We build handling machines for truck wheel plants. Our customers still turn and stack steel wheels by hand or with hoists, and at 40 kg a wheel this injures people. We need a six-axis robot arm with its own wheel gripper. It takes a wheel lying flat from a pallet, holds it up for inspection on both faces, and lays it on a pallet anywhere around the robot.

Wheels lie 30 mm apart and up to 10 mm out of place. They are freshly painted and must not be marked. A wheel must stay held if air or power fails. The halls are dry and dusty, and stacked wheels can catch hanging cables. The arm must stop safely at the ends of its main movements (ISO 10218-1).

We are a milling and turning shop. Our longest machine table takes 1.8 m, and each new product may have one foundry pattern at most.

| Target or limit | Value |
|---|---|
| Payload, gripper included | 120 kg, centred up to 250 mm beyond the tool face |
| Reach, turning axis to wrist centre | 2.9 m |
| Tool face | ISO 9409-1-125-6-M10 |
| Wheel | 22.5 × 9.00, 40 kg, bore 281 mm, disc 14 mm thick, 597 mm across |
| Turning range | full turn of the arm; full turn of the wheel |
| Speed | base, shoulder, elbow 80°/s; wrist 120°/s |
| Supply | 400 V, 12 kW; air at 6 bar |
| Mass with gripper and floor fixing | 1.6 t at most |
| Floor area of the fixed part | 1.4 × 1.9 m |
| Pull on each M20 floor anchor | 9 kN at most |
| Cost without control cabinet | €60,000 at most |
| Volume | 40 a year |

# The design

**Holding 120 kg at 2.9 m**

I number the axes J1 to J6 from the floor. The reach splits into 420 mm from J1 to the shoulder, 1,150 mm of upper arm, and a forearm that runs 1,360 mm along and 310 mm above the elbow axis. With the elbow at the end of its travel the wrist centre stands 2,960 mm from J1.

The tool face lies 285 mm beyond the wrist centre, so J5 bears 120 × 9.81 × 0.535 = 630 Nm, or about 685 Nm with the wrist's own weight. I estimate 3,850 Nm at the elbow and 9,100 Nm at the shoulder. The payload makes only 1,177 N × 3.08 m = 3,600 Nm of the shoulder's figure; the rest is the arm itself.

Lifting 9,100 Nm at 80°/s takes 12.7 kW, which is more than the whole supply, so the shoulder needs help. A counterweight 0.8 m behind it would have to weigh 5,400 / (9.81 × 0.8) = 690 kg, which breaks the mass limit. I buy a hydropneumatic balancer instead. At 180 bar its 50 mm piston with a 25 mm rod pulls 26.5 kN. At full reach this acts on a lever of 204 mm and takes 5,400 Nm, which leaves 3,700 Nm for the motor.

For the elbow I consider a motor at the shoulder with a parallel rod. The elbow moves 70° either way from the right angle, and there the rod's lever shrinks to cos 70° = 0.34. A 300 mm crank would then need 38 kN, exactly at full reach. I put the drive in the elbow and let the balancer carry its weight.

**One drive, three times, with a hole in it**

J1, J2 and J3 share one drive. A 35 Nm servo turns a 24-tooth pinion on a 90-tooth gear, followed by a 50:1 cycloidal reducer. That gives 187.5:1 and, at 75% efficiency, 4,900 Nm. Three sizes would fit each axis more closely, but one size means 120 like motors and reducers a year and one set of these spares, which serves the cost aim.

A motor in line with the reducer would block its middle and send the cables round the outside, where stacked wheels catch them. With the spur pair the motor stands 142.5 mm aside. A steel tube of 65 mm bore leads the harness, at most 27 mm across, through each of these joints. At J1 the harness twists half a turn either way over 712 mm of free length.

**Links without patterns**

Cast links would need a pattern each, and I have one. I spend it on the base, where sand-cast iron gives a hollow foot with feet and a connector box in one piece. The other links are milled or turned from 6061-T6, which at a third of steel's density also spares the joints.

The upper arm is a deep channel closed by a 12 mm lid. Over the hollow length its side walls are at least 27 mm thick. Alone they would carry the full 9,100 Nm at about 10 MPa, of some 95 that 6061-T6 endures, so stiffness governs, not strength. The arm is 1,546 mm long and fits the 1.8 m table. It stands to one side of the forearm, so it is also twisted, and an open channel is weak in twist. At an estimated 3,500 Nm the lid's screws, 74 mm apart, pass about 3.3 kN each by friction, of 6 possible. The forearm is a tube of 160 mm with a 136 mm bore, at about 12 MPa near its root.

Bolted straight to the concrete, the base's eight screws would pull 12,000 / (4 × 0.311) = 9.6 kN each at 12 kNm of overturning. A 25 mm steel plate with twelve anchors brings the worst down to an estimated 7.6 kN.

**Turning the wrist from the elbow**

Motors in the wrist would put 22 kg out at 1.36 m, which is 300 Nm more on the elbow, and their cables would have to follow every twist. I set the three motors close to the elbow axis. Toothed belts drive three concentric shafts inside the forearm, and bevel gears take J5 and J6 round the corner. The price is six bevels to shim, and axes that the controller must uncouple.

J4 and J5 have 6 Nm × 32/22 × 121 × 0.8 = 845 Nm from the motor, and their reducers are rated at 800. J6 has 380 Nm.

The 15 mm inner shaft is the delicate one. Over its 1.06 m span it would whirl at some 1,600 to 1,700 rpm, yet J6 at full speed turns it at 2,700. An acetal bush on O-rings, halfway along the middle shaft, should raise this beyond 4,000 rpm.

**Gripping paint**

An outside grip would need its fingers in the 30 mm gaps. A magnet doesn't centre the wheel. I grip in the bore, with three jaws because two would not centre it. The gripper then stays within the wheel's outline.

A 100 mm piston pushes three pins along slanted slots in the jaws. At 6 bar and with its springs it gives 5.4 kN, or 5,440 / (3 × tan 30°) = 3.1 kN at each jaw. Acetal pads bear on the bore at about 10 MPa. The jaws draw in 11.5 mm, and their pointed noses then leave some 15 mm to the bore, enough to catch a wheel that lies 10 mm aside.

Without air, two nested springs still press with 725 N. One jaw then stands against 725 / tan 30° = 1,250 N, three times the wheel's weight; where an upright wheel hangs on two jaws, this falls to 1.6 times. Friction alone no longer carries the wheel, so each finger has a lip that reaches 7.5 mm behind the disc.

In steel, this lip, the nose and the ramp that leads a near wheel to the lip would mark the paint. I make them of one piece with the acetal pad, held by four M4 screws on a steel post. The acetal is 4.5 mm thick at the nose's tip. Caps as thick on a steel nose would leave a wheel that lies aside only 5 − 4.5 = 0.5 mm, so the post is set back instead. If one lip bears the whole wheel, 392 N × 7.5 mm bend its root of 30 × 18.7 mm with less than 2 MPa.

**When it runs too far**

A buffer of soft aluminium, 30 × 15 × 78 mm, is caught between two steel faces one degree beyond each main range. It yields at about 49 kN, which is twice what the rated torque gives, and is crushed in a crash. Rubber would need more room for the estimated 4.3 kJ of J1. A fixed stop would also cost J1 its full turn, so its stop is a block that slides 49° either way in a groove of the base.

**Putting it together and keeping it going**

Turntable and column are joined first, then the J1 reducer and the base go on from below, and the whole is set on the anchored plate. Upper arm, balancer, elbow, forearm and wrist follow. The harness is drawn in through the base's rear window, and the arm's lid and outer covers close last. The column's ten M16 screws go in from above, where a key still reaches them. Wrist motors slide on slotted plates to tension their belts. Grease enters each main gear room by plugs and leaves through the reducer's output. Three M20 seats take lifting eyes.

**Against the brief**

- Payload: met at rated torque, with 3,700 and 3,850 of 4,900 Nm at J2 and J3, and 685 of 800 Nm at J5. The tilting load on the reducers' bearings is to be tested. If the balancer loses pressure, J2 can't hold full reach at rated torque. A pressure switch on it must then stop the arm and drop the brakes, and J2's brake must stop and hold the arm alone. All 48 contacts of the signal socket are taken, so the switch's way to the controller has to be worked out. Holding takes 9,100 / 187.5 = 49 Nm at the motor; how much more stopping takes has to be worked out.
- Reach: met, 2,960 mm for 2,900. Tool face: met, six M10 on 125 mm. Wheel fit: met, a 22 mm notch for the 14 mm disc.
- Turning range: met for the arm, with half a turn either way. The gripper's hoses hold J4 and J6 to the same, which is just the full turn asked of the wheel; whether the hoses follow it at every bend of the wrist is to be tested.
- Speed: the gearing allows 90°/s or more at the main axes and 140°/s at the wrist. Raising a full load at full reach at 80°/s takes about 7 kW from a 5.5 kW motor, so it relies on short overload. To be tested.
- Supply: to be tested. All six motors at rated power would draw over 21 kW, so the controller must limit them together.
- Mass: met, an estimated 1,296 of 1,600 kg with gripper and floor plate.
- Floor area: met, 1.25 × 1.68 m of 1.4 × 1.9 m. Anchor pull: 7.6 of 9 kN estimated at 12 kNm, to be tested, but missed in a hard stop: J2's peak torque and the balancer bring 12 + 5.4 = 17.4 kNm about J2 alone, and so at least 11 kN. The plate needs more anchors near the feet, reckoned for J2's crash too.
- Wheels 30 mm apart: met, as the gripper reaches some 160 mm from its axis, the wheel 298. Wheel out of place: met, as the acetal noses have 15 − 10 = 5 mm to spare for the arm's own error, still to be measured.
- Paint: to be tested on fresh paint. Only acetal meets the wheel: the pads in the bore, the lips behind the disc, which it loads with 392 / (3 × 30 × 6.5) = 0.7 MPa, and the noses and ramps that push a wheel over.
- Air failure: partly missed. The springs' 1.6 times leaves only 0.6 g for braking, so a pilot-operated check valve in the cylinder's gripping port must keep the air in, with a hand vent for service. How its pilot hose runs from the release port has to be worked out. The grip is then to be tested, with the wheel upright and while the arm brakes. Power failure: every motor has a spring brake, and the gripper's two-coil valve stays put; to be tested under load.
- End stops: to be tested at full load, speed and reach (ISO 10218-1). J1's crash brings an estimated 163 kN × 0.201 m = 33 kNm, and the column's screws pass 16 by friction; whether its two dowels carry the rest has to be worked out. The buffers must be renewed after each crash.
- Cables: partly missed. They run inside the upper arm, but lie open beside the shoulder and the elbow and from there to the valve on the forearm, and the gripper's hoses hang in a loop beside the forearm. These can be caught. Covers must enclose the harness at both joints and as far as the valve, and a spring retractor must hold the hoses close to the forearm; its stroke has to be worked out for J4 to J6.
- Dust: partly missed. The reducers are sealed, but the jaws' guides lie open and need wipers.
- Inspection: J4 and J5 turn either face to view; the sight past the gripper is to be tested.
- Cost: not costed; quotes must be set against the €60,000 before release. The shared main drive, the single pattern and the links milled from stock serve it.

I haven't yet built the balancer's switch, the check valve, the cable guards, the hoses' retractor, the added anchors or the jaws' wipers into the model that follows, and the J2 brake in it has no stated torque yet. All seven hold up its release.

design.py (build123d, millimetres) builds the pieces and their assembly, and ends with product, the parts list, where each made piece names the folder of its shop programs. Its other words: bodies: what moves as one, the first standing still; joins: how the copies of a body hold; joints: a tree, each at 0 in the pose drawn; stops: copies that meet at the end of a range; loops: pins that close a linkage; couples: gears, screws, belts and cables; followers: pushed along until they touch; springs: their two ends; order: each copy with the way it comes from, and how far; show: about six seconds of the product at work; stands: false if it is held, hung or bolted down; mounted: what a wall, door or bench holds; pushed: stays until it is moved on; yearly: how many are made in a year; spec: the ratings, loads, sizes and flows of such a product; drives: what moves each axis; tools: tool points with their payload; harnesses: wires and cables with their ends, holds and runs, cut to length. Part 1 of 6:

FILE: design.py
"""Six-axis industrial robot, 120 kg at 2.9 m, with a three-jaw gripper for truck wheels."""
from collections import namedtuple
from functools import cache
from math import acos, asin, atan2, cos, degrees, hypot, pi, radians, sin, sqrt, tan

from build123d import *


# ---------------------------------------------------------------- sizes
# In every link X points forward, Y to the robot's left and Z up.
SHOULDER_X, SHOULDER_Z = 420, 605  # J2 from J1 and from the floor plate
ARM_L = 1150  # J2 to J3
TUBE_Y, TUBE_Z = -55, 310  # J4 from J3
WRIST_X = 1360  # J3 to the wrist centre, along J4
FLANGE_X = 285  # wrist centre to tool flange
SWING, LEAN, DIP, BEND, ROLL = 58, -36.5, 19.5, 46, 65
J1_RANGE, J2_RANGE, J3_RANGE = (-180, 180), (-42, 85), (-70, 70)  # J3 from the right angle
J4_RANGE, J5_RANGE, J6_RANGE = (-300, 300), (-120, 120), (-300, 300)

FIT, WIDE_FIT, PRESS = 0.04, 0.12, 0.06  # what a small and a large pilot lack, and what a pressed shank has too much
SNUG, PIN_OVER = 0.02, 0.012  # what an N7 bearing seat lacks and an m6 dowel has too much
LEAD = 0.8  # lead-in chamfer
EDGE = 2  # chamfer on the links' outer edges
CORNER_R, BLEND_R = 12, 5  # inside corners of the milled and of the turned links
PITCH = {3: 0.5, 4: 0.7, 5: 0.8, 6: 1, 8: 1.25, 10: 1.5, 12: 1.75, 16: 2, 20: 2.5}  # ISO 261
CLEARANCE = {3: 3.4, 4: 4.5, 5: 5.5, 6: 6.6, 8: 9, 10: 11, 12: 13.5, 16: 17.5, 20: 22}  # ISO 273
COUNTERBORE = {4: 8, 5: 10, 6: 11, 8: 15, 10: 18, 12: 20, 16: 26}
WASHER_T, SMALL_WASHER_T = 3, 1.6  # ISO 7089: M16 and M20, M8
CORD, CORD_SEAT = 3, 2.4  # O-rings, and the depth they are pressed into
LIP_PRELOAD = 0.6  # how far the piston rod spreads its seal's lip
Circlip = namedtuple("Circlip", "kind d groove thickness width depth")
CLIP_15, CLIP_45 = Circlip("DIN 471", 15, 14.3, 1, 1.1, 2.2), Circlip("DIN 471", 45, 42.5, 1.75, 1.85, 4.7)
CLIP_30, CLIP_35 = Circlip("SW", 30, 29, 1.5, 1.6, 2.3), Circlip("DIN 472", 35, 37, 1.5, 1.6, -3.4)
CLIP_55, CLIP_80 = Circlip("DIN 472", 55, 58, 2, 2.15, -5), Circlip("DIN 472", 80, 83.5, 2.5, 2.65, -7)
ZERO_D, ZERO_DEEP = 6, 8  # the holes by which each joint is set to zero
EARTH_D, EARTH_DEEP, EARTH_SPOT_D, EARTH_SPOT_DEEP, TOOTHED_T = 6, 11, 18, 0.5, 0.7  # earth screws: each has a bare spot face and a toothed washer
COLLAR_SEATS = {16: 38, 20: 42}  # the flat that an eye bolt's collar needs

# Floor plate and base
PLATE_L, PLATE_W, PLATE_T, PLATE_SHIFT = 1250, 1680, 25, -110
# Countersunk M20 screws go into sleeves that are bonded in the floor: one at each corner, and two outside each foot, where a key reaches them.
# At 12 kNm of overturning the most loaded of these bears 7.6 kN
ANCHOR_SINK_D, ANCHOR_INSET, ANCHOR_R, ANCHOR_SPREAD = 41, 70, 390, 10
BASE_H, BASE_FOOT_D, BASE_TOP_D, BASE_RIM_D, BASE_RIM_H = 175, 530, 446, 548, 20
BASE_WALL, BASE_DECK_Z, BASE_PAD_D, BASE_PAD_H, BASE_HOLE_D, DRAFT = 18, 126, 330, 6, 110, 2
FOOT_R, FOOT_W, FOOT_H, FOOT_BOLT_R, FOOT_BOLT_GAP = 342, 136, 25, 308, 90
FOOT_PIN_D, FOOT_PIN_SHANK, FOOT_PIN_SUNK, FOOT_PIN_H = 16, 12, 20, 40
BOX_X, BOX_W, BOX_H, BOX_ROOM_H = -295, 250, 165, 142
PANEL_W, PANEL_H, PANEL_T, PANEL_Z, PANEL_INSET = 232, 146, 5, 84, 9
WINDOW_W, WINDOW_H = 184, 112
SOCKET_Y, SOCKET_CUT, SOCKET_HOLES = 64, (108, 35), (130, 32)  # panel cut-out of a size 24 B bulkhead housing
INLET_Z, INLET_D, EARTH_Z, EARTH_Y, BAR_Z = -29, 14, -22, -28, -48  # from the panel's middle
BAR_L, BAR_W, BAR_H, BAR_WAYS, BAR_PITCH, BAR_WAY_D = 88, 9, 9, 12, 6, 4.2  # the earth bar
HATCH_L, HATCH_W, HATCH_T = 76, 78, 4
BOARD_L, BOARD_W, BOARD_T, BOARD_Z, BOARD_INSET, BOARD_LIFT, CELL_X = 50, 66, 1.6, 22, 4.5, 8, 2

# Reducers: z = 0 is the face that the case is bolted to, and the output lies toward -z.
Reducer = namedtuple("Reducer", "ring pcd screw web lug body pilot depth output reach bore lobes")
MAIN = Reducer(ring=424, pcd=398, screw=12, web=28, lug=48, body=368, pilot=360, depth=14, output=296, reach=84, bore=75, lobes=39)
ROLL_GEAR = Reducer(ring=212, pcd=194, screw=8, web=14, lug=24, body=178, pilot=150, depth=30, output=152, reach=42, bore=44, lobes=39)
BEND_GEAR = ROLL_GEAR._replace(bore=36)
TOOL_GEAR = Reducer(ring=188, pcd=170, screw=8, web=14, lug=24, body=154, pilot=136, depth=30, output=130, reach=42, bore=28, lobes=29)
CASE_SCREWS, OUTPUT_SCREWS = 16, 12
OUTPUT_PCD, OUTPUT_DOWEL_R, OUTPUT_RECESS = 176, 116, 4
WRIST_SPIGOT_D, WRIST_SPIGOT_H, CLOCK_DOWEL_R = 60, 4, 50  # in the outputs of the wrist reducers

# End stops. A lug is keyed between two screws of a main reducer's case. One degree beyond the range, a buffer of soft aluminium lies square between
# the lug and a nose on the next link, and is upset; the lug's roof and the link's face keep it from buckling. It is renewed after a crash.
# It yields at 49 kN, twice what the rated torque gives. At full reach, load and speed J1, J2 and J3 bring 4.3, 2.7 and 0.9 kJ, which shorten it by
# 46, 34 and 15 and end at 163, 116 and 71 kN. This goes from the case to the link, past the reducer's teeth
STOP_R, BUFFER_L, BUFFER_W, BUFFER_T, BUFFER_PIN_D, BUFFER_PIN_L, BUFFER_PIN_SUNK = 201, 78, 30, 15, 5, 20, 8
STOP_FLOOR, STOP_ROOF, STOP_OUTER, STOP_MARGIN = -80, -64, 220, 1
LUG_REACH, LUG_HALF, STOP_GRIP, STOP_KEY_H = 29, 30, 10, 18  # degrees from a lug's middle to its buffer's middle, and to the end of its roof
CASE_TURNS, STOP_GAPS = (0, 8, 7), ((0,), (0, 10), (-10, 1))  # how each case is clocked, and which of its gaps take a lug
BLOCK_FROM, BLOCK_L, BLOCK_T, BLOCK_SOLE_L, BLOCK_GRIP, BLOCK_SCREW_R, BLOCK_SCREW_SPANS = 158, 176, 26, 248, 13, 171, (100, 144)
SLIDER_R, SLIDER_W, SLIDER_HALF, SLIDER_SUNK, SLIDER_PLAY, SLIDER_REACH = 190, 28, 28, 20, 0.4, 19
SLIDER_TRAVEL = LUG_REACH + SLIDER_REACH + STOP_MARGIN  # J1's lost motion, for a full turn

# The gear room behind a main reducer
MODULE, PINION_TEETH, WHEEL_TEETH, BACKLASH = 2.5, 24, 90, 0.12
MOTOR_OFFSET = MODULE * (PINION_TEETH + WHEEL_TEETH) / 2
GEAR_Z, GEAR_W, PINION_SLEEVE_D, PINION_COLLAR_D, PINION_KEY_L = 22, 24, 49.5, 53.5, 50
PINION_BEARING, PINION_COLLAR_W, PINION_WAY_D = (50, 80, 16), 6, 82
PINION_BEARING_Z, PINION_SEAT_D = GEAR_Z + GEAR_W + PINION_COLLAR_W, PINION_BEARING[1] + FIT
ROOM_D, ROOM_Z, PINION_HOLE_D, GREASE_R = 330, 48, 68, 150
DRAIN_R, DRAIN_ANGLE, DRAIN_D, DRAIN_RING_D, DRAIN_Z, DRAIN_MOUTH_R = 134, -120, 8.5, 10, 148, 231  # grease passes the discs and leaves through the output
DRAIN_DOWN, DRAIN_ACROSS = 28, DRAIN_MOUTH_R - DRAIN_R + 4  # the two holes that meet in the base
CENTRE_BEARING, TUBE_SEAL = (90, 115, 13), (75, 95, 10)
DUCT_BORE, DUCT_FLANGE_D, DUCT_FLANGE_T, DUCT_PCD, DUCT_SUNK, DUCT_END, DUCT_HOLE_D = 65, 104, 4, 91, 10, 74, 80
DUCT_RING_Z = DUCT_SUNK + 10 - MAIN.reach
MAIN_RATIO, WRIST_RATIO, TOOL_RATIO = 50, 121, 81

# Servos: z = 0 is the flange's face, and the shaft points to -z.
Servo = namedtuple("Servo", "square flange body cap_d cap pilot pcd screw shaft shaft_l key power_z power_r signal_z signal_r")
LARGE = Servo(square=180, flange=20, body=280, cap_d=112, cap=47, pilot=114.3, pcd=200, screw=12, shaft=35, shaft_l=79, key=10,
              power_z=205, power_r=130, signal_z=308, signal_r=90)
SMALL = Servo(square=110, flange=12, body=205, cap_d=96, cap=24, pilot=95, pcd=130, screw=8, shaft=19, shaft_l=55, key=6,
              power_z=100, power_r=92, signal_z=185, signal_r=88)
SHORT = SMALL._replace(body=175, power_z=75, signal_z=158)
MAIN_AMPS, WRIST_AMPS = 18, 5  # at rated torque, in windings that reach full speed on 400 V
ADAPTER_H, ADAPTER_D, ADAPTER_FLANGE_T, ADAPTER_CORNER_D, ADAPTER_PCD, ADAPTER_GRIP, SPIGOT_H = 50, 174, 22, 232, 144, 35, 5

# Turntable and column
TABLE_Z, TABLE_T, TABLE_D, TABLE_FLAT_X = 255, 90, 452, 216
TAIL_X, TAIL_W, TAIL_T, TAIL_CUT = -280, 410, 36, 55
COLUMN_Z = TABLE_Z + TABLE_T
COLUMN_W, RING_D, RING_LEFT, RING_RIGHT = 260, 464, 72, -42
TAPER_FROM, TAPER_TO, CHIN_Z = 75, 180, 266
STEP_X, STEP_Z, DECK_Z, DECK_X = -42, 535, 453, -268
ANCHOR_X, ANCHOR_Z, HORN_R, HEEL_X, HEEL_Z = -378, 574, 60, -358, 425
LEDGE_Z, LEDGE_X, LEDGE_Y = 532, 62, 100  # where the harness leaves J1
# Ten M16 of class 10.9 go down from the column's deck and ledge into blind threads, where a key reaches them on the finished robot.
# At 85 kN each, their hardened washers bear with 182 MPa, and friction passes 16 kNm about J1
COLUMN_SCREWS, COLUMN_GRIP, COLUMN_SINK_D = [(40, 62), *[(x, 109) for x in (-66, -106, -146, -186)]], 89, 32
J2_MOTOR_ANGLE = -62

# Upper arm
ARM_IN, ARM_OUT, HUB_D, ARM_W_LOW, ARM_W_TOP = 166, 337, 396, 262, 308
HUB_BOSS_D, HUB_POCKET_D, HUB_FLOOR, HUB_HOLE_D, HUB_WALL = 314, 338, 65, 120, 21
NOTCH_R, NOTCH_ANGLE, NOTCH_HALF = 126, 210, 56.5
CRANK_R, CRANK_ANGLE, LUG_R, LUG_Y = 220, 170, 54, 255
SLOT_L, SLOT_W, SLOT_PITCH, SLOT_X, SLOT_Z = 162, 68, 223, 51, 544
HOLLOW_W, HOLLOW_L, HOLLOW_Z, HOLLOW_R, HOLLOW_Y = 216, 690, 575, 52, 321
PASSAGE_W, PASSAGE_END, PASSAGE_Y = 72, 160, 280
COVER_D, COVER_T, COVER_PCD, NOTCH_SCREW_R = 392, 3, 366, 115
LID_T, LID_W, LID_L, LID_ROWS, LID_SCREW_PITCH = 12, 266, 702, 242, 74
BLIND_T, BLIND_W, BLIND_L, BLIND_R, BLIND_X = 2, 100, 624, 42, 43
PATCH_W, PATCH_L, PATCH_Z, PATCH_SUNK = 108, 72, 956, 6  # the cover of the upper passage, over which a stop lug sweeps

# Balancer: it lies in the plane y = BALANCER_Y; its own z runs from the anchor to the crank pin.
BALANCER_Y, EYE_D, EYE_W, EYE_PCD, EYE_CAP_T = 292, 120, 64, 100, 8
BARREL_D, GLAND_D, GLAND_FROM, MANIFOLD_W, MANIFOLD_FROM, MANIFOLD_TO, GAUGE_D, GAUGE_X = 68, 100, 342, 56, 378, 416, 63, 80
BELLOWS_D, BELLOWS_TO, BELLOWS_FOLDS, BELLOWS_PITCH, BELLOWS_ROOT_D, BELLOWS_CUFF_D = 112, 512, 7, 11, 38, 82
BULB_D, BULB_L, BULB_X, BULB_TILT, BULB_THREAD = 134, 196, 72, 20, 33
GAUGE_THREAD, GAUGE_PITCH, GAUGE_STEM = 13.157, 1.337, 12  # G 1/4, ISO 228
# The eyes are 573 to 903 apart. The linkage asks for 579 at dead centre, 855 at J2's forward limit, and 892 when that buffer is crushed.
ROD_D, PLUNGER_D, PLUNGER_T, PLUNGER_Z, BARREL_FROM, BARREL_TO = 25, 50, 24, 82, 50, 404
EYE_BEARING, PIN_NECK_D, RETAINER_D, RETAINER_T, RETAINER_GRIP, RETAINER_GAP, RETAINER_BOSS_H = (40, 80, 23), 50, 66, 11, 6, 20, 3
ANCHOR_CAP_D, ANCHOR_CAP_T, ANCHOR_CAP_H = 112, 9, 31
CRANK_SHANK, ANCHOR_SHANK = (50, 85), (70, 90)  # diameter and length
DRAW_BOLT_SUNK = 18

# Elbow housing and forearm tube
ELBOW_REAR, ELBOW_FRONT, ELBOW_W, ELBOW_TOP, ELBOW_BOTTOM = 235, 342, 260, 463, -100
ELBOW_FACE, ELBOW_INNER, ELBOW_D, ELBOW_BOSS_D, ELBOW_FILLET = 86, 11, 444, 430, 36
ELBOW_CHIN = (290, -140)
NOSE_D, NOSE_X, NOSE_PCD, NOSE_SCREWS, NOSE_PILOT_D, NOSE_BLEND = 256, 375, 230, 10, 150, 24
WRIST_MOTORS = [(96, 72), (96, -72), (-70, 0)]  # J4, J5, J6: above and to the right of the tube's axis
MOTOR_PLATE_T, MOTOR_PLATE_FROM, BELT_ROOM_W, BELT_ROOM_D, BELT_ROOM_X = 12, -8, 86, 100, 302
TRAY_T, TRAY_FLOOR, TRAY_W, TRAY_END, TRAY_ROOM_W, TRAY_WALL = 25, 9, 116, -148, 74, 4
TRAY_EAR_X, TRAY_EAR_L, TRAY_EAR_SPAN = -24, 28, 156
TUBE_D, TUBE_BORE, TUBE_FLANGE_X, COLLAR_D, COLLAR_X, FLARE_FROM, FLARE_TO, TUBE_END = 160, 136, 393, 176, 423, 995, 1035, 1071
TUBE_SEAMS, SEAM_W, SEAM_DEEP = (875, 940), 1.5, 0.3

# Wrist drive
OUTER_SHAFT, MIDDLE_SHAFT, INNER_SHAFT, SHAFT_WALL = 45, 30, 15, 5
# The belts are of polyurethane with carbon cord. Those of J4 and J5 pull 174 N to hold the rated load, 214 N at the motor's rated torque and
# 507 N at the peak, of some 1000 N that they may. Those of J6 pull 188 N at the motor's rated torque.
Belt = namedtuple("Belt", "pitch teeth d motor_teeth motor_d back groove_r")
HEAVY_BELT = Belt(pitch=8, teeth=32, d=79.9, motor_teeth=22, motor_d=54.4, back=2.5, groove_r=2.6)
LIGHT_BELT = Belt(pitch=5, teeth=40, d=62.5, motor_teeth=28, motor_d=43.4, back=1.8, groove_r=1.6)
BELT_W = 15
PULLEY_W, PULLEY_HUB, INNER_HUB_D, MOTOR_HUB_D, MOTOR_SPACER, END_WASHER_T = 18, 7, 23, 32, 7, 3
PULLEY_X = [273 - k * TRAY_T for k in range(3)]  # J4, J5, J6
KEY_W, KEY_L, KEY_SUNK, KEYWAY = 5, 16, 3, 2.3  # DIN 6885-1
LOW_KEY_H, LOW_KEY_SUNK, LOW_KEYWAY = 3, 1.9, 1.2  # DIN 6885-3, in the hollow shafts
Bevel = namedtuple("Bevel", "module teeth face bore hub back land key_z")
BIG_BEVEL = Bevel(module=2.5, teeth=30, face=13, bore=MIDDLE_SHAFT, hub=48, back=62, land=1, key_z=52)
QUILL_BEVEL = BIG_BEVEL._replace(back=76, land=4, key_z=64)
SMALL_BEVEL = Bevel(module=2, teeth=22, face=9, bore=INNER_SHAFT, hub=30, back=38, land=1, key_z=28)
SHAFT_BEARING, NOSE_BEARING, NEST_BEARING, CROSS_BEARING, CHEEK_BEARING = (45, 68, 12), (30, 55, 13), (15, 35, 11), (15, 32, 9), (80, 100, 10)
BIG_NEEDLES, SMALL_NEEDLES, QUILL_SEAL, INNER_SEAL = (30, 37, 16), (15, 21, 16), (30, 47, 7), (15, 21, 3)
SHAFT_BEARING_X, KEEPER_D, KEEPER_T, KEEPER_PCD = 306, 96, 3, 82
COUPLING_L, COUPLING_GAP, OUTER_END, SHAFT_NOSE = 26, 2, 1034, 4.5  # the outer shaft floats endwise in the J4 reducer's socket
SHIM_T, SETTING_SHIM = 3, 0.5  # before the nest bearing; and the pack, within each bevel's "back", by which its mesh is set
NEST_Z, QUILL_TIP, QUILL_SEAL_Z, QUILL_RING_Z = SMALL_BEVEL.back + SHIM_T, 70, 94, 108  # from the wrist centre
MIDDLE_END = WRIST_X - NEST_Z - NEST_BEARING[2] - 2
STEADY_X, STEADY_L, STEADY_PLAY, STEADY_CORD, STEADY_RING_GAP = (PULLEY_X[1] + MIDDLE_END) // 2, 24, 0.2, 1.5, 12
MOTOR_SLIDE = (4, 2)  # on its slots a motor's plate slides in to take the belt, and out to tension it
IDLER_BEARING, IDLER_X, IDLER_THROW, IDLER_PRESS, IDLER_FLANGE_T = (15, 28, 7), 80, 3.5, 0.3, 2
IDLER_DIP = 7  # the cheek belt goes on slack, and the idler bends its span in by this much at least
IDLER_Y = (LIGHT_BELT.d + IDLER_BEARING[1]) / 2 + LIGHT_BELT.back - IDLER_PRESS - IDLER_DIP
IDLER_H = 3 * IDLER_BEARING[2] + IDLER_FLANGE_T
BEVEL_TOE, BEVEL_TIP, STUB_TIP = 17, 14.5, 32  # from the apex: a small bevel's face, its shaft's end, and the J5 input's

# Wrist
WRIST_FLANGE_D, WRIST_FLANGE_X, WRIST_FLANGE_T, WRIST_PCD, WRIST_SCREWS = 214, -220, 28, 188, 10
NECK_D, NECK_BORE, NECK_X, QUILL_D, ROLL_PCD = 138, 116, -135, 82, 128
BARREL_OD, HEAD_RIGHT, HEAD_STEP, HEAD_FACE, BEVEL_ROOM_D = 170, -72, 71, 95, 100
FORK_REAR, FORK_FRONT, FORK_H, FORK_KNEE, FORK_HEEL, FORK_GAP = 110, 201, 208, 148, 42, 3
LEFT_CHEEK, LEFT_CHEEK_D, LEFT_BORE_D, RIGHT_CHEEK, RIGHT_CHEEK_H, RIGHT_CHEEK_R = 170, 262, 218, -116, 132, 50
FORK_BOSS_D, FORK_BOSS_X, FORK_BEVEL = 200, 222, (46, 64)
SIDE_PLATE_D, SIDE_PLATE_T, SIDE_PCD, SIDE_SCREWS = 266, 26, 240, 10
BEND_SCREWS = [(64, -30), (64, -15), (64, 0), (64, 15), (64, 30), (48, -13), (48, 13)]  # radius and angle in each of three groups
LAY_X, CARTRIDGE_D, CARTRIDGE_T, CARTRIDGE_PCD, CHEEK_FLOOR, CHEEK_COVER_T = 149.5, 50, 16, 65, -89, 6
CARTRIDGE_LIP_D, CARTRIDGE_LIP_T, CARTRIDGE_RING_Z, CROSS_COLLAR_D = 84, 1.5, 62, 18
TOOL_D, TOOL_PCD, TOOL_BORE, TOOL_BORE_H, TOOL_SCREW_PCD = 160, 125, 80, 8, 100  # ISO 9409-1-125-6-M10

# Gripper: z runs from the tool flange to the wheel.
GRIP_PLATE_D, GRIP_PLATE_T, GRIP_D, GRIP_CAP_Z, GRIP_BODY_Z, GRIP_LID_T, GRIP_PCD = 250, 18, 244, 60, 165, 10, 208
LOBE_Z, LOBE_R, LOBE_W, LOBE_ROOT_W, FLUTE_W, FLUTE_DEEP, FLUTE_Z, PLUG_GAP, LID_DISH_D = 120, 156, 70, 150, 14, 10, 96, 12, 70
GRIP_BOLT_Z = 112
PISTON_D, PISTON_T, PISTON_ROD_D, STROKE, CYLINDER_Z, WEDGE_ROOM_Z, WEDGE_ROOM_D = 100, 20, 30, 20, 104, 116, 146
HUB_R, HUB_Z, HUB_T, HUB_ARM_W, WEDGE_PIN_R, WEDGE_PIN_Z, WEDGE_PIN_D, WEDGE_ANGLE = 56, 139, 23, 32, 46, 149, 8, 30
TONGUE_W, TONGUE_FROM, SLIPPER_L, SLIPPER_W, SLIPPER_R, SLIPPER_BORE, OVERRUN = 12, 32, 16, 12, 3, 8.03, 3
JAW_W, JAW_NECK_W, JAW_Z, JAW_TOP, JAW_FROM, JAW_TO, JAW_PLAY = 40, 24, 126, 177, 68, 152, 0.1
SENSOR_R, SENSOR_ASIDE, RAMP_FROM, RAMP_H = 136, 13, 130, 3
FINGER_W, FINGER_FROM, FINGER_FOOT, FINGER_POST, FINGER_SCREW_R, LIP_R, LIP_T = 30, 76, 24, 120, (88, 108), 148, 5
NOTCH_W, NOTCH_RAMP, FINGER_NOSE, PAD_T, PAD_R, PAD_GRIP, PAD_SCREW_GAP, PAD_RAMP_T = 22, 15, (12, 22), 9, 130, 4, 16, 6
PORT_D, PORT_PITCH, PORT_DRILL, PORT_THREAD_L, SPOT_D, SPOT_DEEP = 9.728, 0.907, 8.8, 10, 16, 1  # G 1/8, ISO 228
SADDLE_L, SADDLE_W, SADDLE_H, SADDLE_GRIP = 15, 22, 9, 2  # takes the hoses' pull off their fittings
PORT_Z, PORT_ANGLES, FITTING_SWIVELS = (44, 101), (-40, -80), (-130, 0)
PISTON_BACK = GRIP_CAP_Z - SPIGOT_H + STROKE
PISTON_RECESS, CAP_SPIGOT_D, CAP_SPIGOT_Z = 14, 100, 9
Coil = namedtuple("Coil", "d wire turns seat_z seat_d hand")
OUTER_COIL, INNER_COIL = Coil(83.5, 7.5, 3, 17, 86, "right"), Coil(63, 6, 4.5, 15, 64.5, "left")
SPRING_TOP, SPRING_PRELOAD = PISTON_BACK + PISTON_RECESS, 18
WHEEL_Z, WHEEL_T, WHEEL_BORE, WHEEL_PCD, WHEEL_D = 243, 14, 281, 335, 597  # ISO 4107, 22.5 x 9.00

# Valve rail and cable brackets
RAIL_X, RAIL_W, RAIL_T, RAIL_RISE, RAIL_PAD, RAIL_BEND_R = (469, 723, 977), 56, 3, 14, 28, 3
VALVE_X, VALVE_L, VALVE_W, VALVE_H, VALVE_PORT_GAP = 596, 176, 36, 22, 22
TAB_X, TAB_W, TAB_L = 604, 16, 140  # the hoses are tied to this tab of the rail, which lies under them
HANGER_WIRE, HANGER_LOOP_R, HANGER_BEND_R, HANGER_EYE_R, HANGER_LEGS, HANGER_BENDS, HANGER_TILT = 4, 6, 20, 22, (14, 64, 120), (180, 50, 315), 60
BRACKET_T, BRACKET_W, BRACKET_FROM, BRACKET_TO, BRACKET_HOLE_X, BRACKET_HOLE_GAP, BRACKET_HEAD = 3, 36, 14, 71, 64, 20, 12
MIDDLE_TIE, HIGH_TIE, TIE_SLOT = 46, 100, 22  # how far from its face each kind of bracket holds the harness
GUIDE_W, GUIDE_T, GUIDE_BORE = 60, 8, 42

# ---------------------------------------------------------------- frames and hole patterns
X, Y, Z = Vector(1, 0, 0), Vector(0, 1, 0), Vector(0, 0, 1)
HERE, FLIP = Location(), Rot(180, 0, 0)


def aim(origin, z, x):
    return Location(Plane(origin, x_dir=x, z_dir=z))


def up(z):
    return Pos(0, 0, z)


def turn(angle):
    return Rot(0, 0, angle)


def polar(r, angle):
    return r * cos(radians(angle)), r * sin(radians(angle))


def circle_of(count, pcd, face=HERE, start=0):
    """Places on a bolt circle. Every place has its z out of the face."""
    return [face * turn(start + 360 * k / count) * Pos(pcd / 2, 0) for k in range(count)]


def grid_of(nx, dx, ny, dy, face=HERE):
    return [face * Pos((i - (nx - 1) / 2) * dx, (j - (ny - 1) / 2) * dy) for i in range(nx) for j in range(ny)]


def lifted(places, height):
    return [place * up(height) for place in places]


def facing(places):
    """The same places, seen from the other piece of the joint."""
    return [place * FLIP for place in places]


def within(frame, places):
    return [frame * place for place in places]


BASE = up(PLATE_T) * turn(180)
TABLE = BASE * turn(SWING)
ARM = TABLE * Pos(SHOULDER_X, 0, SHOULDER_Z) * Rot(0, LEAN, 0)
ELBOW = ARM * up(ARM_L) * Rot(0, DIP - LEAN, 0)
ALONG = aim((0, 0, 0), X, Z)  # z forward and x up
TUBE_AXIS = Pos(0, TUBE_Y, TUBE_Z) * ALONG
TUBE = ELBOW * TUBE_AXIS
WRIST = ELBOW * Pos(WRIST_X, TUBE_Y, TUBE_Z)
FORK = WRIST * Rot(0, BEND, 0)
TOOL = FORK * ALONG * up(FLANGE_X) * turn(ROLL)

# Seats of the reducers in their housings (x toward the motor), and the same frames in the links that they drive
J1_SEAT = aim((0, 0, TABLE_Z), Z, -X)
J2_SEAT = aim((SHOULDER_X, RING_LEFT, SHOULDER_Z), -Y, X) * turn(J2_MOTOR_ANGLE)
J3_SEAT = aim((0, ELBOW_FACE, 0), -Y, -X)
J4_SEAT = up(TUBE_END) * FLIP
J5_SEAT = aim((0, HEAD_FACE, 0), -Y, X)
J6_SEAT = ALONG * up(FORK_BOSS_X) * FLIP
J1_HUB, J2_HUB, J3_HUB = up(TABLE_Z), aim((0, RING_LEFT, 0), -Y, Z), aim((0, ELBOW_FACE, ARM_L), -Y, -Z)
J6_HUB = up(FORK_BOSS_X - FLANGE_X) * FLIP
WALLS = [DECK_Z - TABLE_Z, RING_LEFT - RING_RIGHT, ELBOW_FACE - ELBOW_INNER]  # from each main seat to its motor adapter
SEATS = [TABLE * J1_SEAT, TABLE * J2_SEAT, ELBOW * J3_SEAT]
HUBS = [BASE * J1_HUB, ARM * J2_HUB, ARM * J3_HUB]
CASES = [seat * turn(angle) for seat, angle in zip(SEATS, CASE_TURNS)]
ADAPTERS = [seat * Pos(MOTOR_OFFSET, 0, wall) for seat, wall in zip(SEATS, WALLS)]
MAIN_MOTORS = [at * up(ADAPTER_H) * turn(angle) for at, angle in zip(ADAPTERS, (180, 180, -90))]
WRIST_PADS = [Pos(x, y, ELBOW_REAR - back) * FLIP * turn(angle) for (x, y), back, angle in zip(WRIST_MOTORS, (0, 0, TRAY_T), (0, 0, -90))]
SMALL_MOTORS = within(TUBE, WRIST_PADS)
MOTOR_PLATES = [HERE, up(2 * ELBOW_REAR + MOTOR_PLATE_T) * FLIP]  # the left one is the right one turned over


def stop_faces(angles, z):
    """The two faces of a lug or a nose, from the angles at which the middles of their buffers lie."""
    return [turn(angle) * aim((STOP_R, -hand * BUFFER_L / 2, z), hand * Y, X) for angle, hand in zip(angles, (-1, 1))]


def block_faces(k, seat_angle, arm_angles):
    """The faces of a stop block that meet a joint's lugs. The angles are those of the seat and of the upper arm's limits in the housing's side view."""
    lugs = [seat_angle + CASE_TURNS[k] + 360 / CASE_SCREWS * gap for gap in STOP_GAPS[k]]
    return stop_faces([lug - arm + hand * (LUG_REACH + STOP_MARGIN) for lug, arm, hand in zip(lugs, sorted(arm_angles), (1, -1))], STOP_FLOOR + BUFFER_T / 2)


LUG_FACES = stop_faces((-LUG_REACH, LUG_REACH), STOP_ROOF - BUFFER_T / 2)
SHOULDER_FACES, ELBOW_FACES = block_faces(1, J2_MOTOR_ANGLE, [90 - a for a in J2_RANGE]), block_faces(2, 180, [90 + a for a in J3_RANGE])
STOP_BLOCKS, BLOCK_MIDDLE = [J2_HUB, J3_HUB * turn(180)], Pos((BLOCK_FROM + STOP_OUTER) / 2, 0, STOP_FLOOR)
BLOCK_HOLES = [at for span in BLOCK_SCREW_SPANS for at in grid_of(1, 0, 2, span, Pos(BLOCK_SCREW_R, 0, STOP_FLOOR - BLOCK_T))]
SLIDER = up(BASE_H) * turn(-SLIDER_TRAVEL)

CRANK_X, CRANK_Z = polar(CRANK_R, CRANK_ANGLE)
CRANK_PIN, ANCHOR_PIN = aim((CRANK_X, 0, CRANK_Z), Y, Z), aim((ANCHOR_X, 0, ANCHOR_Z), Y, Z)
PINS = [TABLE * ANCHOR_PIN * up(BALANCER_Y), ARM * CRANK_PIN * up(BALANCER_Y)]
DRAW_BOLT = ANCHOR_PIN * up(DRAW_BOLT_SUNK - COLUMN_W / 2) * FLIP
RETAINERS = [*lifted(PINS, EYE_BEARING[2] / 2), ARM * CRANK_PIN * up(ARM_IN + RETAINER_BOSS_H) * FLIP]
BALANCER_LINE = PINS[1].position - PINS[0].position
BALANCER = aim(PINS[0].position, BALANCER_LINE, BALANCER_LINE.cross(PINS[0].z_axis.direction))
EYES = [aim((0, 0, z), -Y, X) for z in (0, BALANCER_LINE.length)]
BULBS = [turn(angle) * Pos(BULB_X, 0, MANIFOLD_FROM) * Rot(0, 180 - BULB_TILT, 0) for angle in (0, 180)]
GAUGE = aim((GAUGE_X, MANIFOLD_W / 2, (MANIFOLD_FROM + MANIFOLD_TO) / 2), Y, X)
EYE_CLIP = EYES[0] * up(-EYE_BEARING[2] / 2) * FLIP

CROSS, LAY = aim((0, 0, 0), -Y, X), aim((LAY_X, 0, 0), -Y, X)  # the two short shafts of the J6 train, from their bevels' apexes
CARTRIDGES = [WRIST * CROSS, FORK * LAY]
APEX = up(WRIST_X) * FLIP
BIG_BEVELS = [TUBE * APEX, WRIST * aim((0, 0, 0), Y, X)]
SMALL_BEVELS = [TUBE * APEX, *CARTRIDGES, FORK * ALONG * up(LAY_X)]
CROSS_END = -HEAD_RIGHT + CARTRIDGE_T + PULLEY_HUB + PULLEY_W
CROSS_COLLAR = SMALL_BEVEL.back + CROSS_BEARING[2], CARTRIDGE_T - HEAD_RIGHT - CROSS_BEARING[2]
INNER_ENDS = PULLEY_X[2] - PULLEY_HUB - (BEVEL_TOE - BEVEL_TIP), WRIST_X - BEVEL_TIP
MIDDLE_ENDS = PULLEY_X[1] - SHAFT_NOSE, MIDDLE_END
MIDDLE_SEATS = [(outside - 2 * SNUG, width) for _, outside, width in (SMALL_NEEDLES, INNER_SEAL)]
SHAFT_PULLEYS = [TUBE * up(x + PULLEY_W / 2) * way for x, way in zip(PULLEY_X, (HERE, HERE, FLIP))]
CHEEK_PULLEYS = [at * up(CROSS_END - PULLEY_W / 2) * FLIP for at in CARTRIDGES]
# Circlips: z points away from what each holds
TOE_CLIP, NEST_CLIP, QUILL_CLIP = (up(z) * FLIP for z in (BEVEL_TOE, NEST_Z, QUILL_BEVEL.back))
OUTER_CLIPS = [up(PULLEY_X[0]) * FLIP, up(SHAFT_BEARING_X + SHAFT_BEARING[2])]
MIDDLE_CLIPS = [up(PULLEY_X[1]) * FLIP, up(PULLEY_X[1] + PULLEY_W), APEX * up(QUILL_BEVEL.back + NOSE_BEARING[2])]
INNER_CLIPS = [up(PULLEY_X[2] - PULLEY_HUB) * FLIP, up(PULLEY_X[2] + PULLEY_W), APEX * up(NEST_Z + NEST_BEARING[2]), APEX * TOE_CLIP]
CROSS_CLIPS = [TOE_CLIP, up(CROSS_END)]
# Keys: the floors of their seats
OUTER_KEYS, MIDDLE_KEYS, INNER_KEYS, CROSS_KEYS = ([aim((d / 2 - sunk, 0, z), X, Z) for z in places] for d, sunk, places in (
    (OUTER_SHAFT, LOW_KEY_SUNK, (PULLEY_X[0] + PULLEY_W / 2, OUTER_END - COUPLING_L / 2)),
    (MIDDLE_SHAFT, LOW_KEY_SUNK, (PULLEY_X[1] + PULLEY_W / 2, WRIST_X - QUILL_BEVEL.key_z)),
    (INNER_SHAFT, KEY_SUNK, (PULLEY_X[2] + (PULLEY_W - PULLEY_HUB) / 2, WRIST_X - SMALL_BEVEL.key_z)),
    (INNER_SHAFT, KEY_SUNK, (SMALL_BEVEL.key_z, CROSS_END - (PULLEY_W + PULLEY_HUB) / 2))))
IDLER = CROSS * Pos(IDLER_X, IDLER_Y, -CHEEK_FLOOR)
IDLER_HOLE, IDLER_KEY_HOLE = Pos(0, -IDLER_THROW), Pos(0, IDLER_THROW + 0.5, IDLER_H)
JAWS = [turn(120 * k) for k in range(3)]
WEDGE_PIN = aim((WEDGE_PIN_R, 0, WEDGE_PIN_Z), Y, X)
PORTS = [turn(angle) * aim((GRIP_D / 2 - SPOT_DEEP, 0, z), X, -Z) for z, angle in zip(PORT_Z, PORT_ANGLES)]
GUIDE_PLUGS, WEDGE_PLUGS = ([at * turn(angle) * aim((GRIP_D / 2, 0, z + PLUG_GAP), X, Z) for at in JAWS] for angle, z in ((0, FLUTE_Z), (60, LOBE_Z)))
SENSOR = Pos(SENSOR_R, -SENSOR_ASIDE, LOBE_Z) * FLIP
SADDLE = turn(PORT_ANGLES[1]) * aim((GRIP_D / 2, 0, PORT_Z[0]), X, Z)

PANEL = aim((BOX_X, 0, PANEL_Z), -X, Z)
SOCKETS = grid_of(1, 0, 2, 2 * SOCKET_Y, up(PANEL_T))
HATCH, EARTH_BAR = Pos(BOARD_Z, 0, PANEL_T), Pos(BAR_Z, 0) * FLIP
BOARD = HATCH * up(-BOARD_LIFT) * FLIP
RAIL = aim((TUBE_D / 2, 0, 0), X, Z)  # on top of the tube: x forward, y left
VALVE = Pos(VALVE_X, 0, RAIL_T)

# Cable brackets: the harness is tied to the upright of each
BASE_BRACKET, CABLE_GUIDE = aim((-135, 0, BASE_DECK_Z), -Z, Y), aim((0, 0, BASE_DECK_Z), -Z, X)
COLUMN_BRACKETS = [aim((0, 0, LEDGE_Z), Z, Y), J2_SEAT * up(WALLS[1]) * turn(120)]
ARM_BRACKETS = [aim((-12, HOLLOW_Y, z), -Y, -X) for z in (330, ARM_L - 330)]
ELBOW_BRACKETS = [J3_SEAT * up(WALLS[2]) * turn(115), aim((ELBOW_REAR, TUBE_Y - ELBOW_W / 2 + 4, 60), -X, Y)]
# Earth screws: the floors of their spot faces, with x the way that the wire leaves
PANEL_EARTH, PLATE_EARTH = aim((EARTH_Z, EARTH_Y, 0), -Z, X + 2 * Y), aim((-70, -340, 0), Z, -X)
BASE_EARTH, FOOT_EARTH, COLUMN_EARTH, ARM_EARTH, ELBOW_EARTH = lifted([
    aim((-120, -85, BASE_DECK_Z), -Z, -X), turn(-135) * aim((285, 0, FOOT_H + 2), Z, X + 0.7 * Y), aim((10, -110, LEDGE_Z), Z, Y),
    aim((-50, HOLLOW_Y, 500), -Y, -Z), aim((120, ELBOW_INNER, -40), -Y, -X)], -EARTH_SPOT_DEEP)

FOOT_BOLTS = [place * Pos(0, s * FOOT_BOLT_GAP / 2) for place in circle_of(4, 2 * FOOT_BOLT_R, start=45) for s in (-1, 1)]
FOOT_PINS, FOOT_JACKS = circle_of(2, 2 * FOOT_BOLT_R, start=45), circle_of(2, 2 * FOOT_BOLT_R, start=135)
ANCHORS = [*grid_of(2, PLATE_L - 2 * ANCHOR_INSET, 2, PLATE_W - 2 * ANCHOR_INSET, Pos(PLATE_SHIFT, 0)),
           *[at for hand in (-1, 1) for at in circle_of(4, 2 * ANCHOR_R, start=45 + hand * ANCHOR_SPREAD)]]
PANEL_HOLES = grid_of(3, PANEL_H / 2 - PANEL_INSET, 2, PANEL_W - 2 * PANEL_INSET)
SOCKET_SCREWS = [place for at in SOCKETS for place in grid_of(2, SOCKET_HOLES[0], 2, SOCKET_HOLES[1], at)]
BOARD_HOLES = grid_of(2, BOARD_L - 2 * BOARD_INSET, 2, BOARD_W - 2 * BOARD_INSET)
HATCH_HOLES = grid_of(2, HATCH_L - 10, 2, HATCH_W - 20)
BAR_HOLES = grid_of(1, 0, 2, BAR_L - 8)
OUTPUT_FACE = up(-MAIN.reach) * FLIP
OUTPUT_HOLES = circle_of(OUTPUT_SCREWS, OUTPUT_PCD, OUTPUT_FACE, 15)
OUTPUT_DOWEL = [OUTPUT_FACE * Pos(OUTPUT_DOWEL_R, 0)]
DUCT_HOLES = circle_of(4, DUCT_PCD, OUTPUT_FACE * up(-DUCT_SUNK))
ADAPTER_HOLES = circle_of(6, ADAPTER_PCD, start=30)
GREASE_HOLES = circle_of(2, 2 * GREASE_R, start=90)
DRAIN = turn(DRAIN_ANGLE) * OUTPUT_FACE * Pos(DRAIN_R, 0)
BASE_DRAIN = turn(DRAIN_ANGLE) * aim((DRAIN_MOUTH_R, 0, DRAIN_Z), X, Z)
ARM_DRAINS = [hub * DRAIN * up(HUB_FLOOR) for hub in (J2_HUB, J3_HUB)]
COLUMN_HOLES = [Pos(x, hand * y, COLUMN_Z) for x, y in COLUMN_SCREWS for hand in (-1, 1)]
COLUMN_DOWELS = [Pos(x, 0, COLUMN_Z) * FLIP for x in (-245, 150)]
ELBOW_COVER_HOLES = circle_of(6, COVER_PCD)
SHOULDER_COVER_HOLES = [*circle_of(6, COVER_PCD, start=NOTCH_ANGLE)[1:], Pos(*polar(NOTCH_SCREW_R, NOTCH_ANGLE))]
COVERS = [aim((0, ARM_OUT + COVER_T, z), -Y, X) for z in (0, ARM_L)]
COVER_HOLES = facing(lifted(within(COVERS[0], SHOULDER_COVER_HOLES) + within(COVERS[1], ELBOW_COVER_HOLES), COVER_T))
LID, BLIND, PATCH = aim((0, ARM_IN, HOLLOW_Z), -Y, X), aim((BLIND_X, HOLLOW_Y, SLOT_Z), -Y, X), aim((0, ARM_IN + PATCH_SUNK, PATCH_Z), -Y, X)
LID_HOLES, LID_DOWELS = grid_of(2, LID_ROWS, 10, LID_SCREW_PITCH), [Pos(s * LID_ROWS / 2, s * 4 * LID_SCREW_PITCH) for s in (-1, 1)]
PATCH_HOLES = grid_of(2, PATCH_W - 18, 1, 0)
BLIND_HOLES = [Pos(x, hand * y) for x, y in ((8 - BLIND_W / 2, BLIND_L / 2 - BLIND_R), (BLIND_W / 2 - 16, SLOT_PITCH / 2)) for hand in (-1, 1)]
EYE_HOLES = circle_of(6, EYE_PCD, up(EYE_W / 2))
RETAINER_HOLES = circle_of(2, RETAINER_GAP)
NOSE_HOLES = circle_of(NOSE_SCREWS, NOSE_PCD, up(NOSE_X), 18)
NOSE_DOWEL = [Pos(-NOSE_PCD / 2, 0, NOSE_X)]
MOTOR_PLATE_HOLES = [Pos(x, hand * y, ELBOW_REAR + MOTOR_PLATE_T) * FLIP for hand in (1, -1) for x, y in ((130, 8.5), (20, 114), (6, 72))]
TRAY_HOLES = [Pos(x, hand * y, ELBOW_REAR) * FLIP for hand in (1, -1) for x, y in ((TRAY_EAR_X - 1, TRAY_EAR_SPAN / 2 - 10), (TRAY_END + 11, 42))]
PLATE_GAUGE, TRAY_GAUGE = Pos(25, 60, ELBOW_REAR) * FLIP, aim((-52, TRAY_W / 2, ELBOW_REAR - 9), Y, X)  # a tension gauge reaches each belt here
KEEPER_HOLES = circle_of(4, KEEPER_PCD)
RAIL_HOLES = [Pos(x, 0) for x in RAIL_X]
VALVE_HOLES = [Pos(s * 24, s * 12) for s in (-1, 1)]
WRIST_OUTPUT = up(-ROLL_GEAR.reach) * FLIP
ROLL_HOLES = circle_of(OUTPUT_SCREWS, ROLL_PCD, WRIST_OUTPUT, 15)
BEND_HOLES = [WRIST_OUTPUT * Pos(*polar(r, 120 * k + angle)) for k in range(3) for r, angle in BEND_SCREWS]
TOOL_HOLES = circle_of(OUTPUT_SCREWS, TOOL_SCREW_PCD, WRIST_OUTPUT, 15)
CLOCK_DOWEL = [WRIST_OUTPUT * Pos(CLOCK_DOWEL_R, 0)]
WRIST_HOLES = circle_of(WRIST_SCREWS, WRIST_PCD, up(WRIST_FLANGE_X), 18)
WRIST_DOWEL = [Pos(WRIST_PCD / 2, 0, WRIST_FLANGE_X)]
WRIST_GREASE = [aim((BARREL_OD / 2, 0, 0), X, Z), aim((0, 0, -BARREL_OD / 2), -Z, X)]  # inlet and outlet
FORK_GREASE = [aim((FORK_REAR, 0, 0), -X, Z), aim((LAY_X + 20, 12, -FORK_H / 2), -Z, X)]
SIDE = aim((0, LEFT_CHEEK, 0), Y, X)
SIDE_HOLES, SIDE_DOWELS = circle_of(SIDE_SCREWS, SIDE_PCD, start=18), circle_of(2, SIDE_PCD)
CARTRIDGE_HOLES = circle_of(6, CARTRIDGE_PCD, up(-HEAD_RIGHT), 30)
CHEEK = aim((0, RIGHT_CHEEK, 0), -Y, X)
CHEEK_HOLES = [Pos(x, s * z) for x, z in ((-45, 45), (45, 56), (115, 56), (178, 46)) for s in (-1, 1)]
FLANGE_HOLES, FLANGE_DOWEL = circle_of(6, TOOL_PCD, start=30), [Pos(TOOL_PCD / 2, 0)]
GRIP_HOLES = circle_of(6, GRIP_PCD, up(GRIP_PLATE_T), 30)
GRIP_DOWELS = [Pos(*polar(GRIP_PCD / 2, 15), z) for z in (GRIP_PLATE_T, GRIP_CAP_Z)]
PAD_HOLES = grid_of(2, NOTCH_W, 2, PAD_SCREW_GAP, aim((WHEEL_BORE / 2 - PAD_T, 0, WHEEL_Z + WHEEL_T), X, Z))  # two in the notch, two in the nose
CAP_HOLES = circle_of(6, GRIP_PCD - 40, up(GRIP_CAP_Z) * FLIP)
WEDGE_LOCKS = [at * Pos(WEDGE_PIN_R, (HUB_ARM_W + TONGUE_W) / 4, HUB_Z + HUB_T) for at in JAWS]
GRIP_LID_HOLES = [at * Pos(x, s * y) for at in JAWS for x, y in ((72, 40), (128, 30)) for s in (-1, 1)]

# At a joint's zero its two holes stand in one line, and a gauge with two pins bridges them; one pin passes through both of J5's
BASE_ZERO, TABLE_ZERO = aim((0, -BASE_TOP_D / 2 - 3, BASE_H - 18), -Y, X), aim((0, -TABLE_D / 2, TABLE_Z + 40), -Y, X)
COLUMN_ZERO, ELBOW_ZERO = Pos(SHOULDER_X, 20, SHOULDER_Z) * Rot(0, 135, 0) * up(RING_D / 2), aim((-ELBOW_D / 2, 40, 0), -X, Z)
ARM_ZEROS = [Pos(0, ARM_IN + 20, z) * Rot(0, angle, 0) * up(HUB_D / 2) for z, angle in ((0, 135), (ARM_L, -90))]
TUBE_ZERO, ADAPTER_ZERO = aim((-ROLL_GEAR.ring / 2, 0, TUBE_END - 15), -X, Z), aim((-WRIST_FLANGE_D / 2, 0, WRIST_FLANGE_X - 13), -X, Z)
HEAD_ZERO, CHEEK_ZERO = aim((-60, HEAD_RIGHT, 0), -Y, X), Pos(-60, 0)
FORK_ZERO, FLANGE_ZERO = aim((FORK_BOSS_X - 10, 0, -FORK_BOSS_D / 2), -Z, X), aim((-TOOL_D / 2, 0, -10), -X, Z)
# Flat seats for swivel eye bolts. Folded (J2 -42, J3 +70), the robot hangs level from the three M20, on ropes of 1800, 1200 and 900 from column,
# upper arm and elbow, which bear 6.1, 2.4 and 1.9 kN. The upper two lie 800 above its centre of mass and 370 apart sideways
COLUMN_EYE, ARM_EYE, ELBOW_EYE = Pos(SHOULDER_X + 30, 47, SHOULDER_Z + 225), Pos(0, 217, ARM_L + HUB_D / 2 - 1.5), Pos(ELBOW_FRONT - 22, -150, ELBOW_TOP)
HORN_EYE, CHEEK_EYE = Pos(ANCHOR_X, -40, ANCHOR_Z + HORN_R - 4), Pos(40, 40, ELBOW_D / 2)  # M16: second eyes for the bare column and elbow housing


def case_holes(gear):
    return circle_of(CASE_SCREWS, gear.pcd, FLIP, 180 / CASE_SCREWS)


def motor_holes(servo):
    return circle_of(4, servo.pcd, start=45)


def motor_sockets(servo):
    """The mouths of the power and the encoder socket, x toward the motor's rear."""
    return aim((servo.power_r, 0, servo.power_z), X, Z), aim((servo.signal_r, 0, servo.signal_z), X, Z)


# ---------------------------------------------------------------- features, used inside BuildPart
CUT = Mode.SUBTRACT
ON_FACE = (Align.CENTER, Align.CENTER, Align.MIN)


def side(y):
    """The plane for a side view: its sketch has X and Z, and is extruded toward the robot's right."""
    return Plane.XZ.offset(-y)

def rod(d, z0, z1, places=(HERE,), mode=Mode.ADD):
    with Locations(*lifted(places, min(z0, z1))):
        Cylinder(d / 2, abs(z1 - z0), align=ON_FACE, mode=mode)


def block(length, width, z0, z1, places=(HERE,), mode=Mode.ADD, radius=0):
    with BuildSketch(*[Plane(place) for place in lifted(places, z0)]) as plan:
        if radius:
            RectangleRounded(length, width, radius)
        else:
            Rectangle(length, width)
    extrude(plan.sketch, amount=z1 - z0, mode=mode)


def hexagon(across, z0, z1, places=(HERE,)):
    with BuildSketch(*[Plane(place) for place in lifted(places, z0)]) as plan:
        RegularPolygon(across / 2, 6, major_radius=False)
    extrude(plan.sketch, amount=z1 - z0)


def turned(profile, places=(HERE,), mode=Mode.ADD, blends=()):
    """Revolves corners (diameter, z) or (diameter, z, chamfer) about the z of each place; blends are the numbers of the rounded corners."""
    corners = [Vector(row[0] / 2, row[1]) for row in profile]
    points = []
    for k, (corner, row) in enumerate(zip(corners, profile)):
        neighbours = corners[k - 1], corners[(k + 1) % len(corners)]
        points += [corner + (n - corner).normalized() * row[2] for n in neighbours] if len(row) > 2 else [corner]
    with BuildSketch(Plane.XZ) as half:
        Polygon(*points, align=None)
        for k in blends:
            fillet(half.vertices().sort_by_distance(corners[k])[0], BLEND_R)
    solid = Solid.revolve(half.sketch.face(), 360, Axis.Z)
    with Locations(*places):
        add(solid, mode=mode)


def bored(steps, places=(HERE,)):
    """A stepped bore along +z, from rows of (diameter, depth); a third value is the lead-in of a seat."""
    profile, z = [(0, 0)], 0
    for d, depth, *lead in steps:
        profile += [(d + 2 * lead[0], z), (d, z + lead[0])] if lead else [(d, z)]
        profile.append((d, depth))
        z = depth
    turned(profile + [(0, z)], places, CUT)


def groove_in(d, floor_d, z, width):
    """The corners of an O-ring's groove, for a turned profile."""
    return [(d, z - width / 2), (floor_d, z - width / 2), (floor_d, z + width / 2), (d, z + width / 2)]


def drilled(places, d, depth):
    """Blind holes with the drill's point."""
    turned([(0, 0), (d, 0), (d, -depth), (0, -depth - 0.3 * d)], places, CUT)


def tapped(places, d, depth):
    """Blind threads, drilled two pitches deeper."""
    core, floor = round(d - PITCH[d] + 0.01, 1), depth + 2 * PITCH[d]
    turned([(0, 0), (d, 0), (d, -depth), (core, -depth), (core, -floor), (0, -floor - 0.3 * core)], places, CUT)


def reamed(places, d, depth):
    """Blind dowel holes, drilled a little smaller and deeper."""
    turned([(0, 0), (d, 0), (d, -depth), (d - 0.5, -depth), (d - 0.5, -depth - 1), (0, -depth - 1 - 0.3 * (d - 0.5))], places, CUT)


def cleared(places, d, grip, sunk=0):
    """Screw holes from the joint face up through the grip, and a counterbore above it."""
    rod(CLEARANCE[d], 0, grip, places, CUT)
    if sunk:
        rod(COUNTERBORE[d], grip, grip + sunk, places, CUT)


def keyseats(floors):
    with BuildSketch(*[Plane(at) for at in floors]) as seats:
        SlotOverall(KEY_L, KEY_W)
    extrude(seats.sketch, amount=KEY_SUNK, mode=CUT)


def clip_grooves(clip, places):
    mouth = 2 * clip.d - clip.groove
    turned([(mouth, 0), (clip.groove, 0), (clip.groove, clip.width), (mouth, clip.width)], places, CUT)


def slide_slots(places, grip):
    """M8 slots along x, from the joint face up through the grip."""
    with BuildSketch(*[Plane(at * Pos((MOTOR_SLIDE[0] - MOTOR_SLIDE[1]) / 2, 0)) for at in places]) as slots:
        SlotCenterToCenter(sum(MOTOR_SLIDE), CLEARANCE[8])
    extrude(slots.sketch, amount=grip, mode=CUT)


def zero_holes(*places):
    drilled(places, ZERO_D, ZERO_DEEP)


def earth_threads(*places):
    rod(EARTH_SPOT_D, 0, EARTH_SPOT_DEEP, places, CUT)
    tapped(places, EARTH_D, EARTH_DEEP)


def eye_thread(place, d, spot_deep=0):
    if spot_deep:
        rod(COLLAR_SEATS[d], 0, spot_deep, [place], CUT)
    tapped([place], d, d + 13)


def sector(inner, outer, half, z0, z1, middle=0):
    with BuildSketch(Plane.XY.offset(z0)) as plan:
        Polygon((0, 0), polar(2 * outer, middle - half), polar(2 * outer, middle + half), align=None)
        Circle(outer, mode=Mode.INTERSECT)
        Circle(inner, mode=CUT)
    extrude(plan.sketch, amount=z1 - z0)


def arc_slot(r, width, half, z0, z1, mode=Mode.ADD):
    with BuildSketch(Plane.XY.offset(z0)) as plan:
        SlotArc(Edge.make_three_point_arc(polar(r, -half), (r, 0), polar(r, half)), width)
    extrude(plan.sketch, amount=z1 - z0, dir=Z, mode=mode)


def keyed_bore(d, z0, z1, width=KEY_W, deep=KEYWAY):
    rod(d, z0, z1, mode=CUT)
    block(2 * deep, width, z0, z1, [Pos(d / 2, 0)], CUT)


def corners_of(sketch, inside):
    """The sharp inside or outside corners of a sketch."""
    face, found = sketch.sketch_local.face(), []
    for vertex in sketch.vertices():
        at = Vector(vertex)
        ways = [e.tangent_at(0) if (e @ 0 - at).length < 0.001 else -e.tangent_at(1)
                for e in face.edges() if min((e @ 0 - at).length, (e @ 1 - at).length) < 0.001]
        if len(ways) == 2 and (ways[0] + ways[1]).length > 0.05 and face.is_inside(at + (ways[0] + ways[1]).normalized() * 0.3) != inside:
            found.append(vertex)
    return found


def tangent(point, centre, r, hand):
    """Where a line from the point touches the circle; hand 1 is anticlockwise from the point."""
    dx, dy = point[0] - centre[0], point[1] - centre[1]
    x, y = polar(r, degrees(atan2(dy, dx) + hand * acos(r / hypot(dx, dy))))
    return centre[0] + x, centre[1] + y
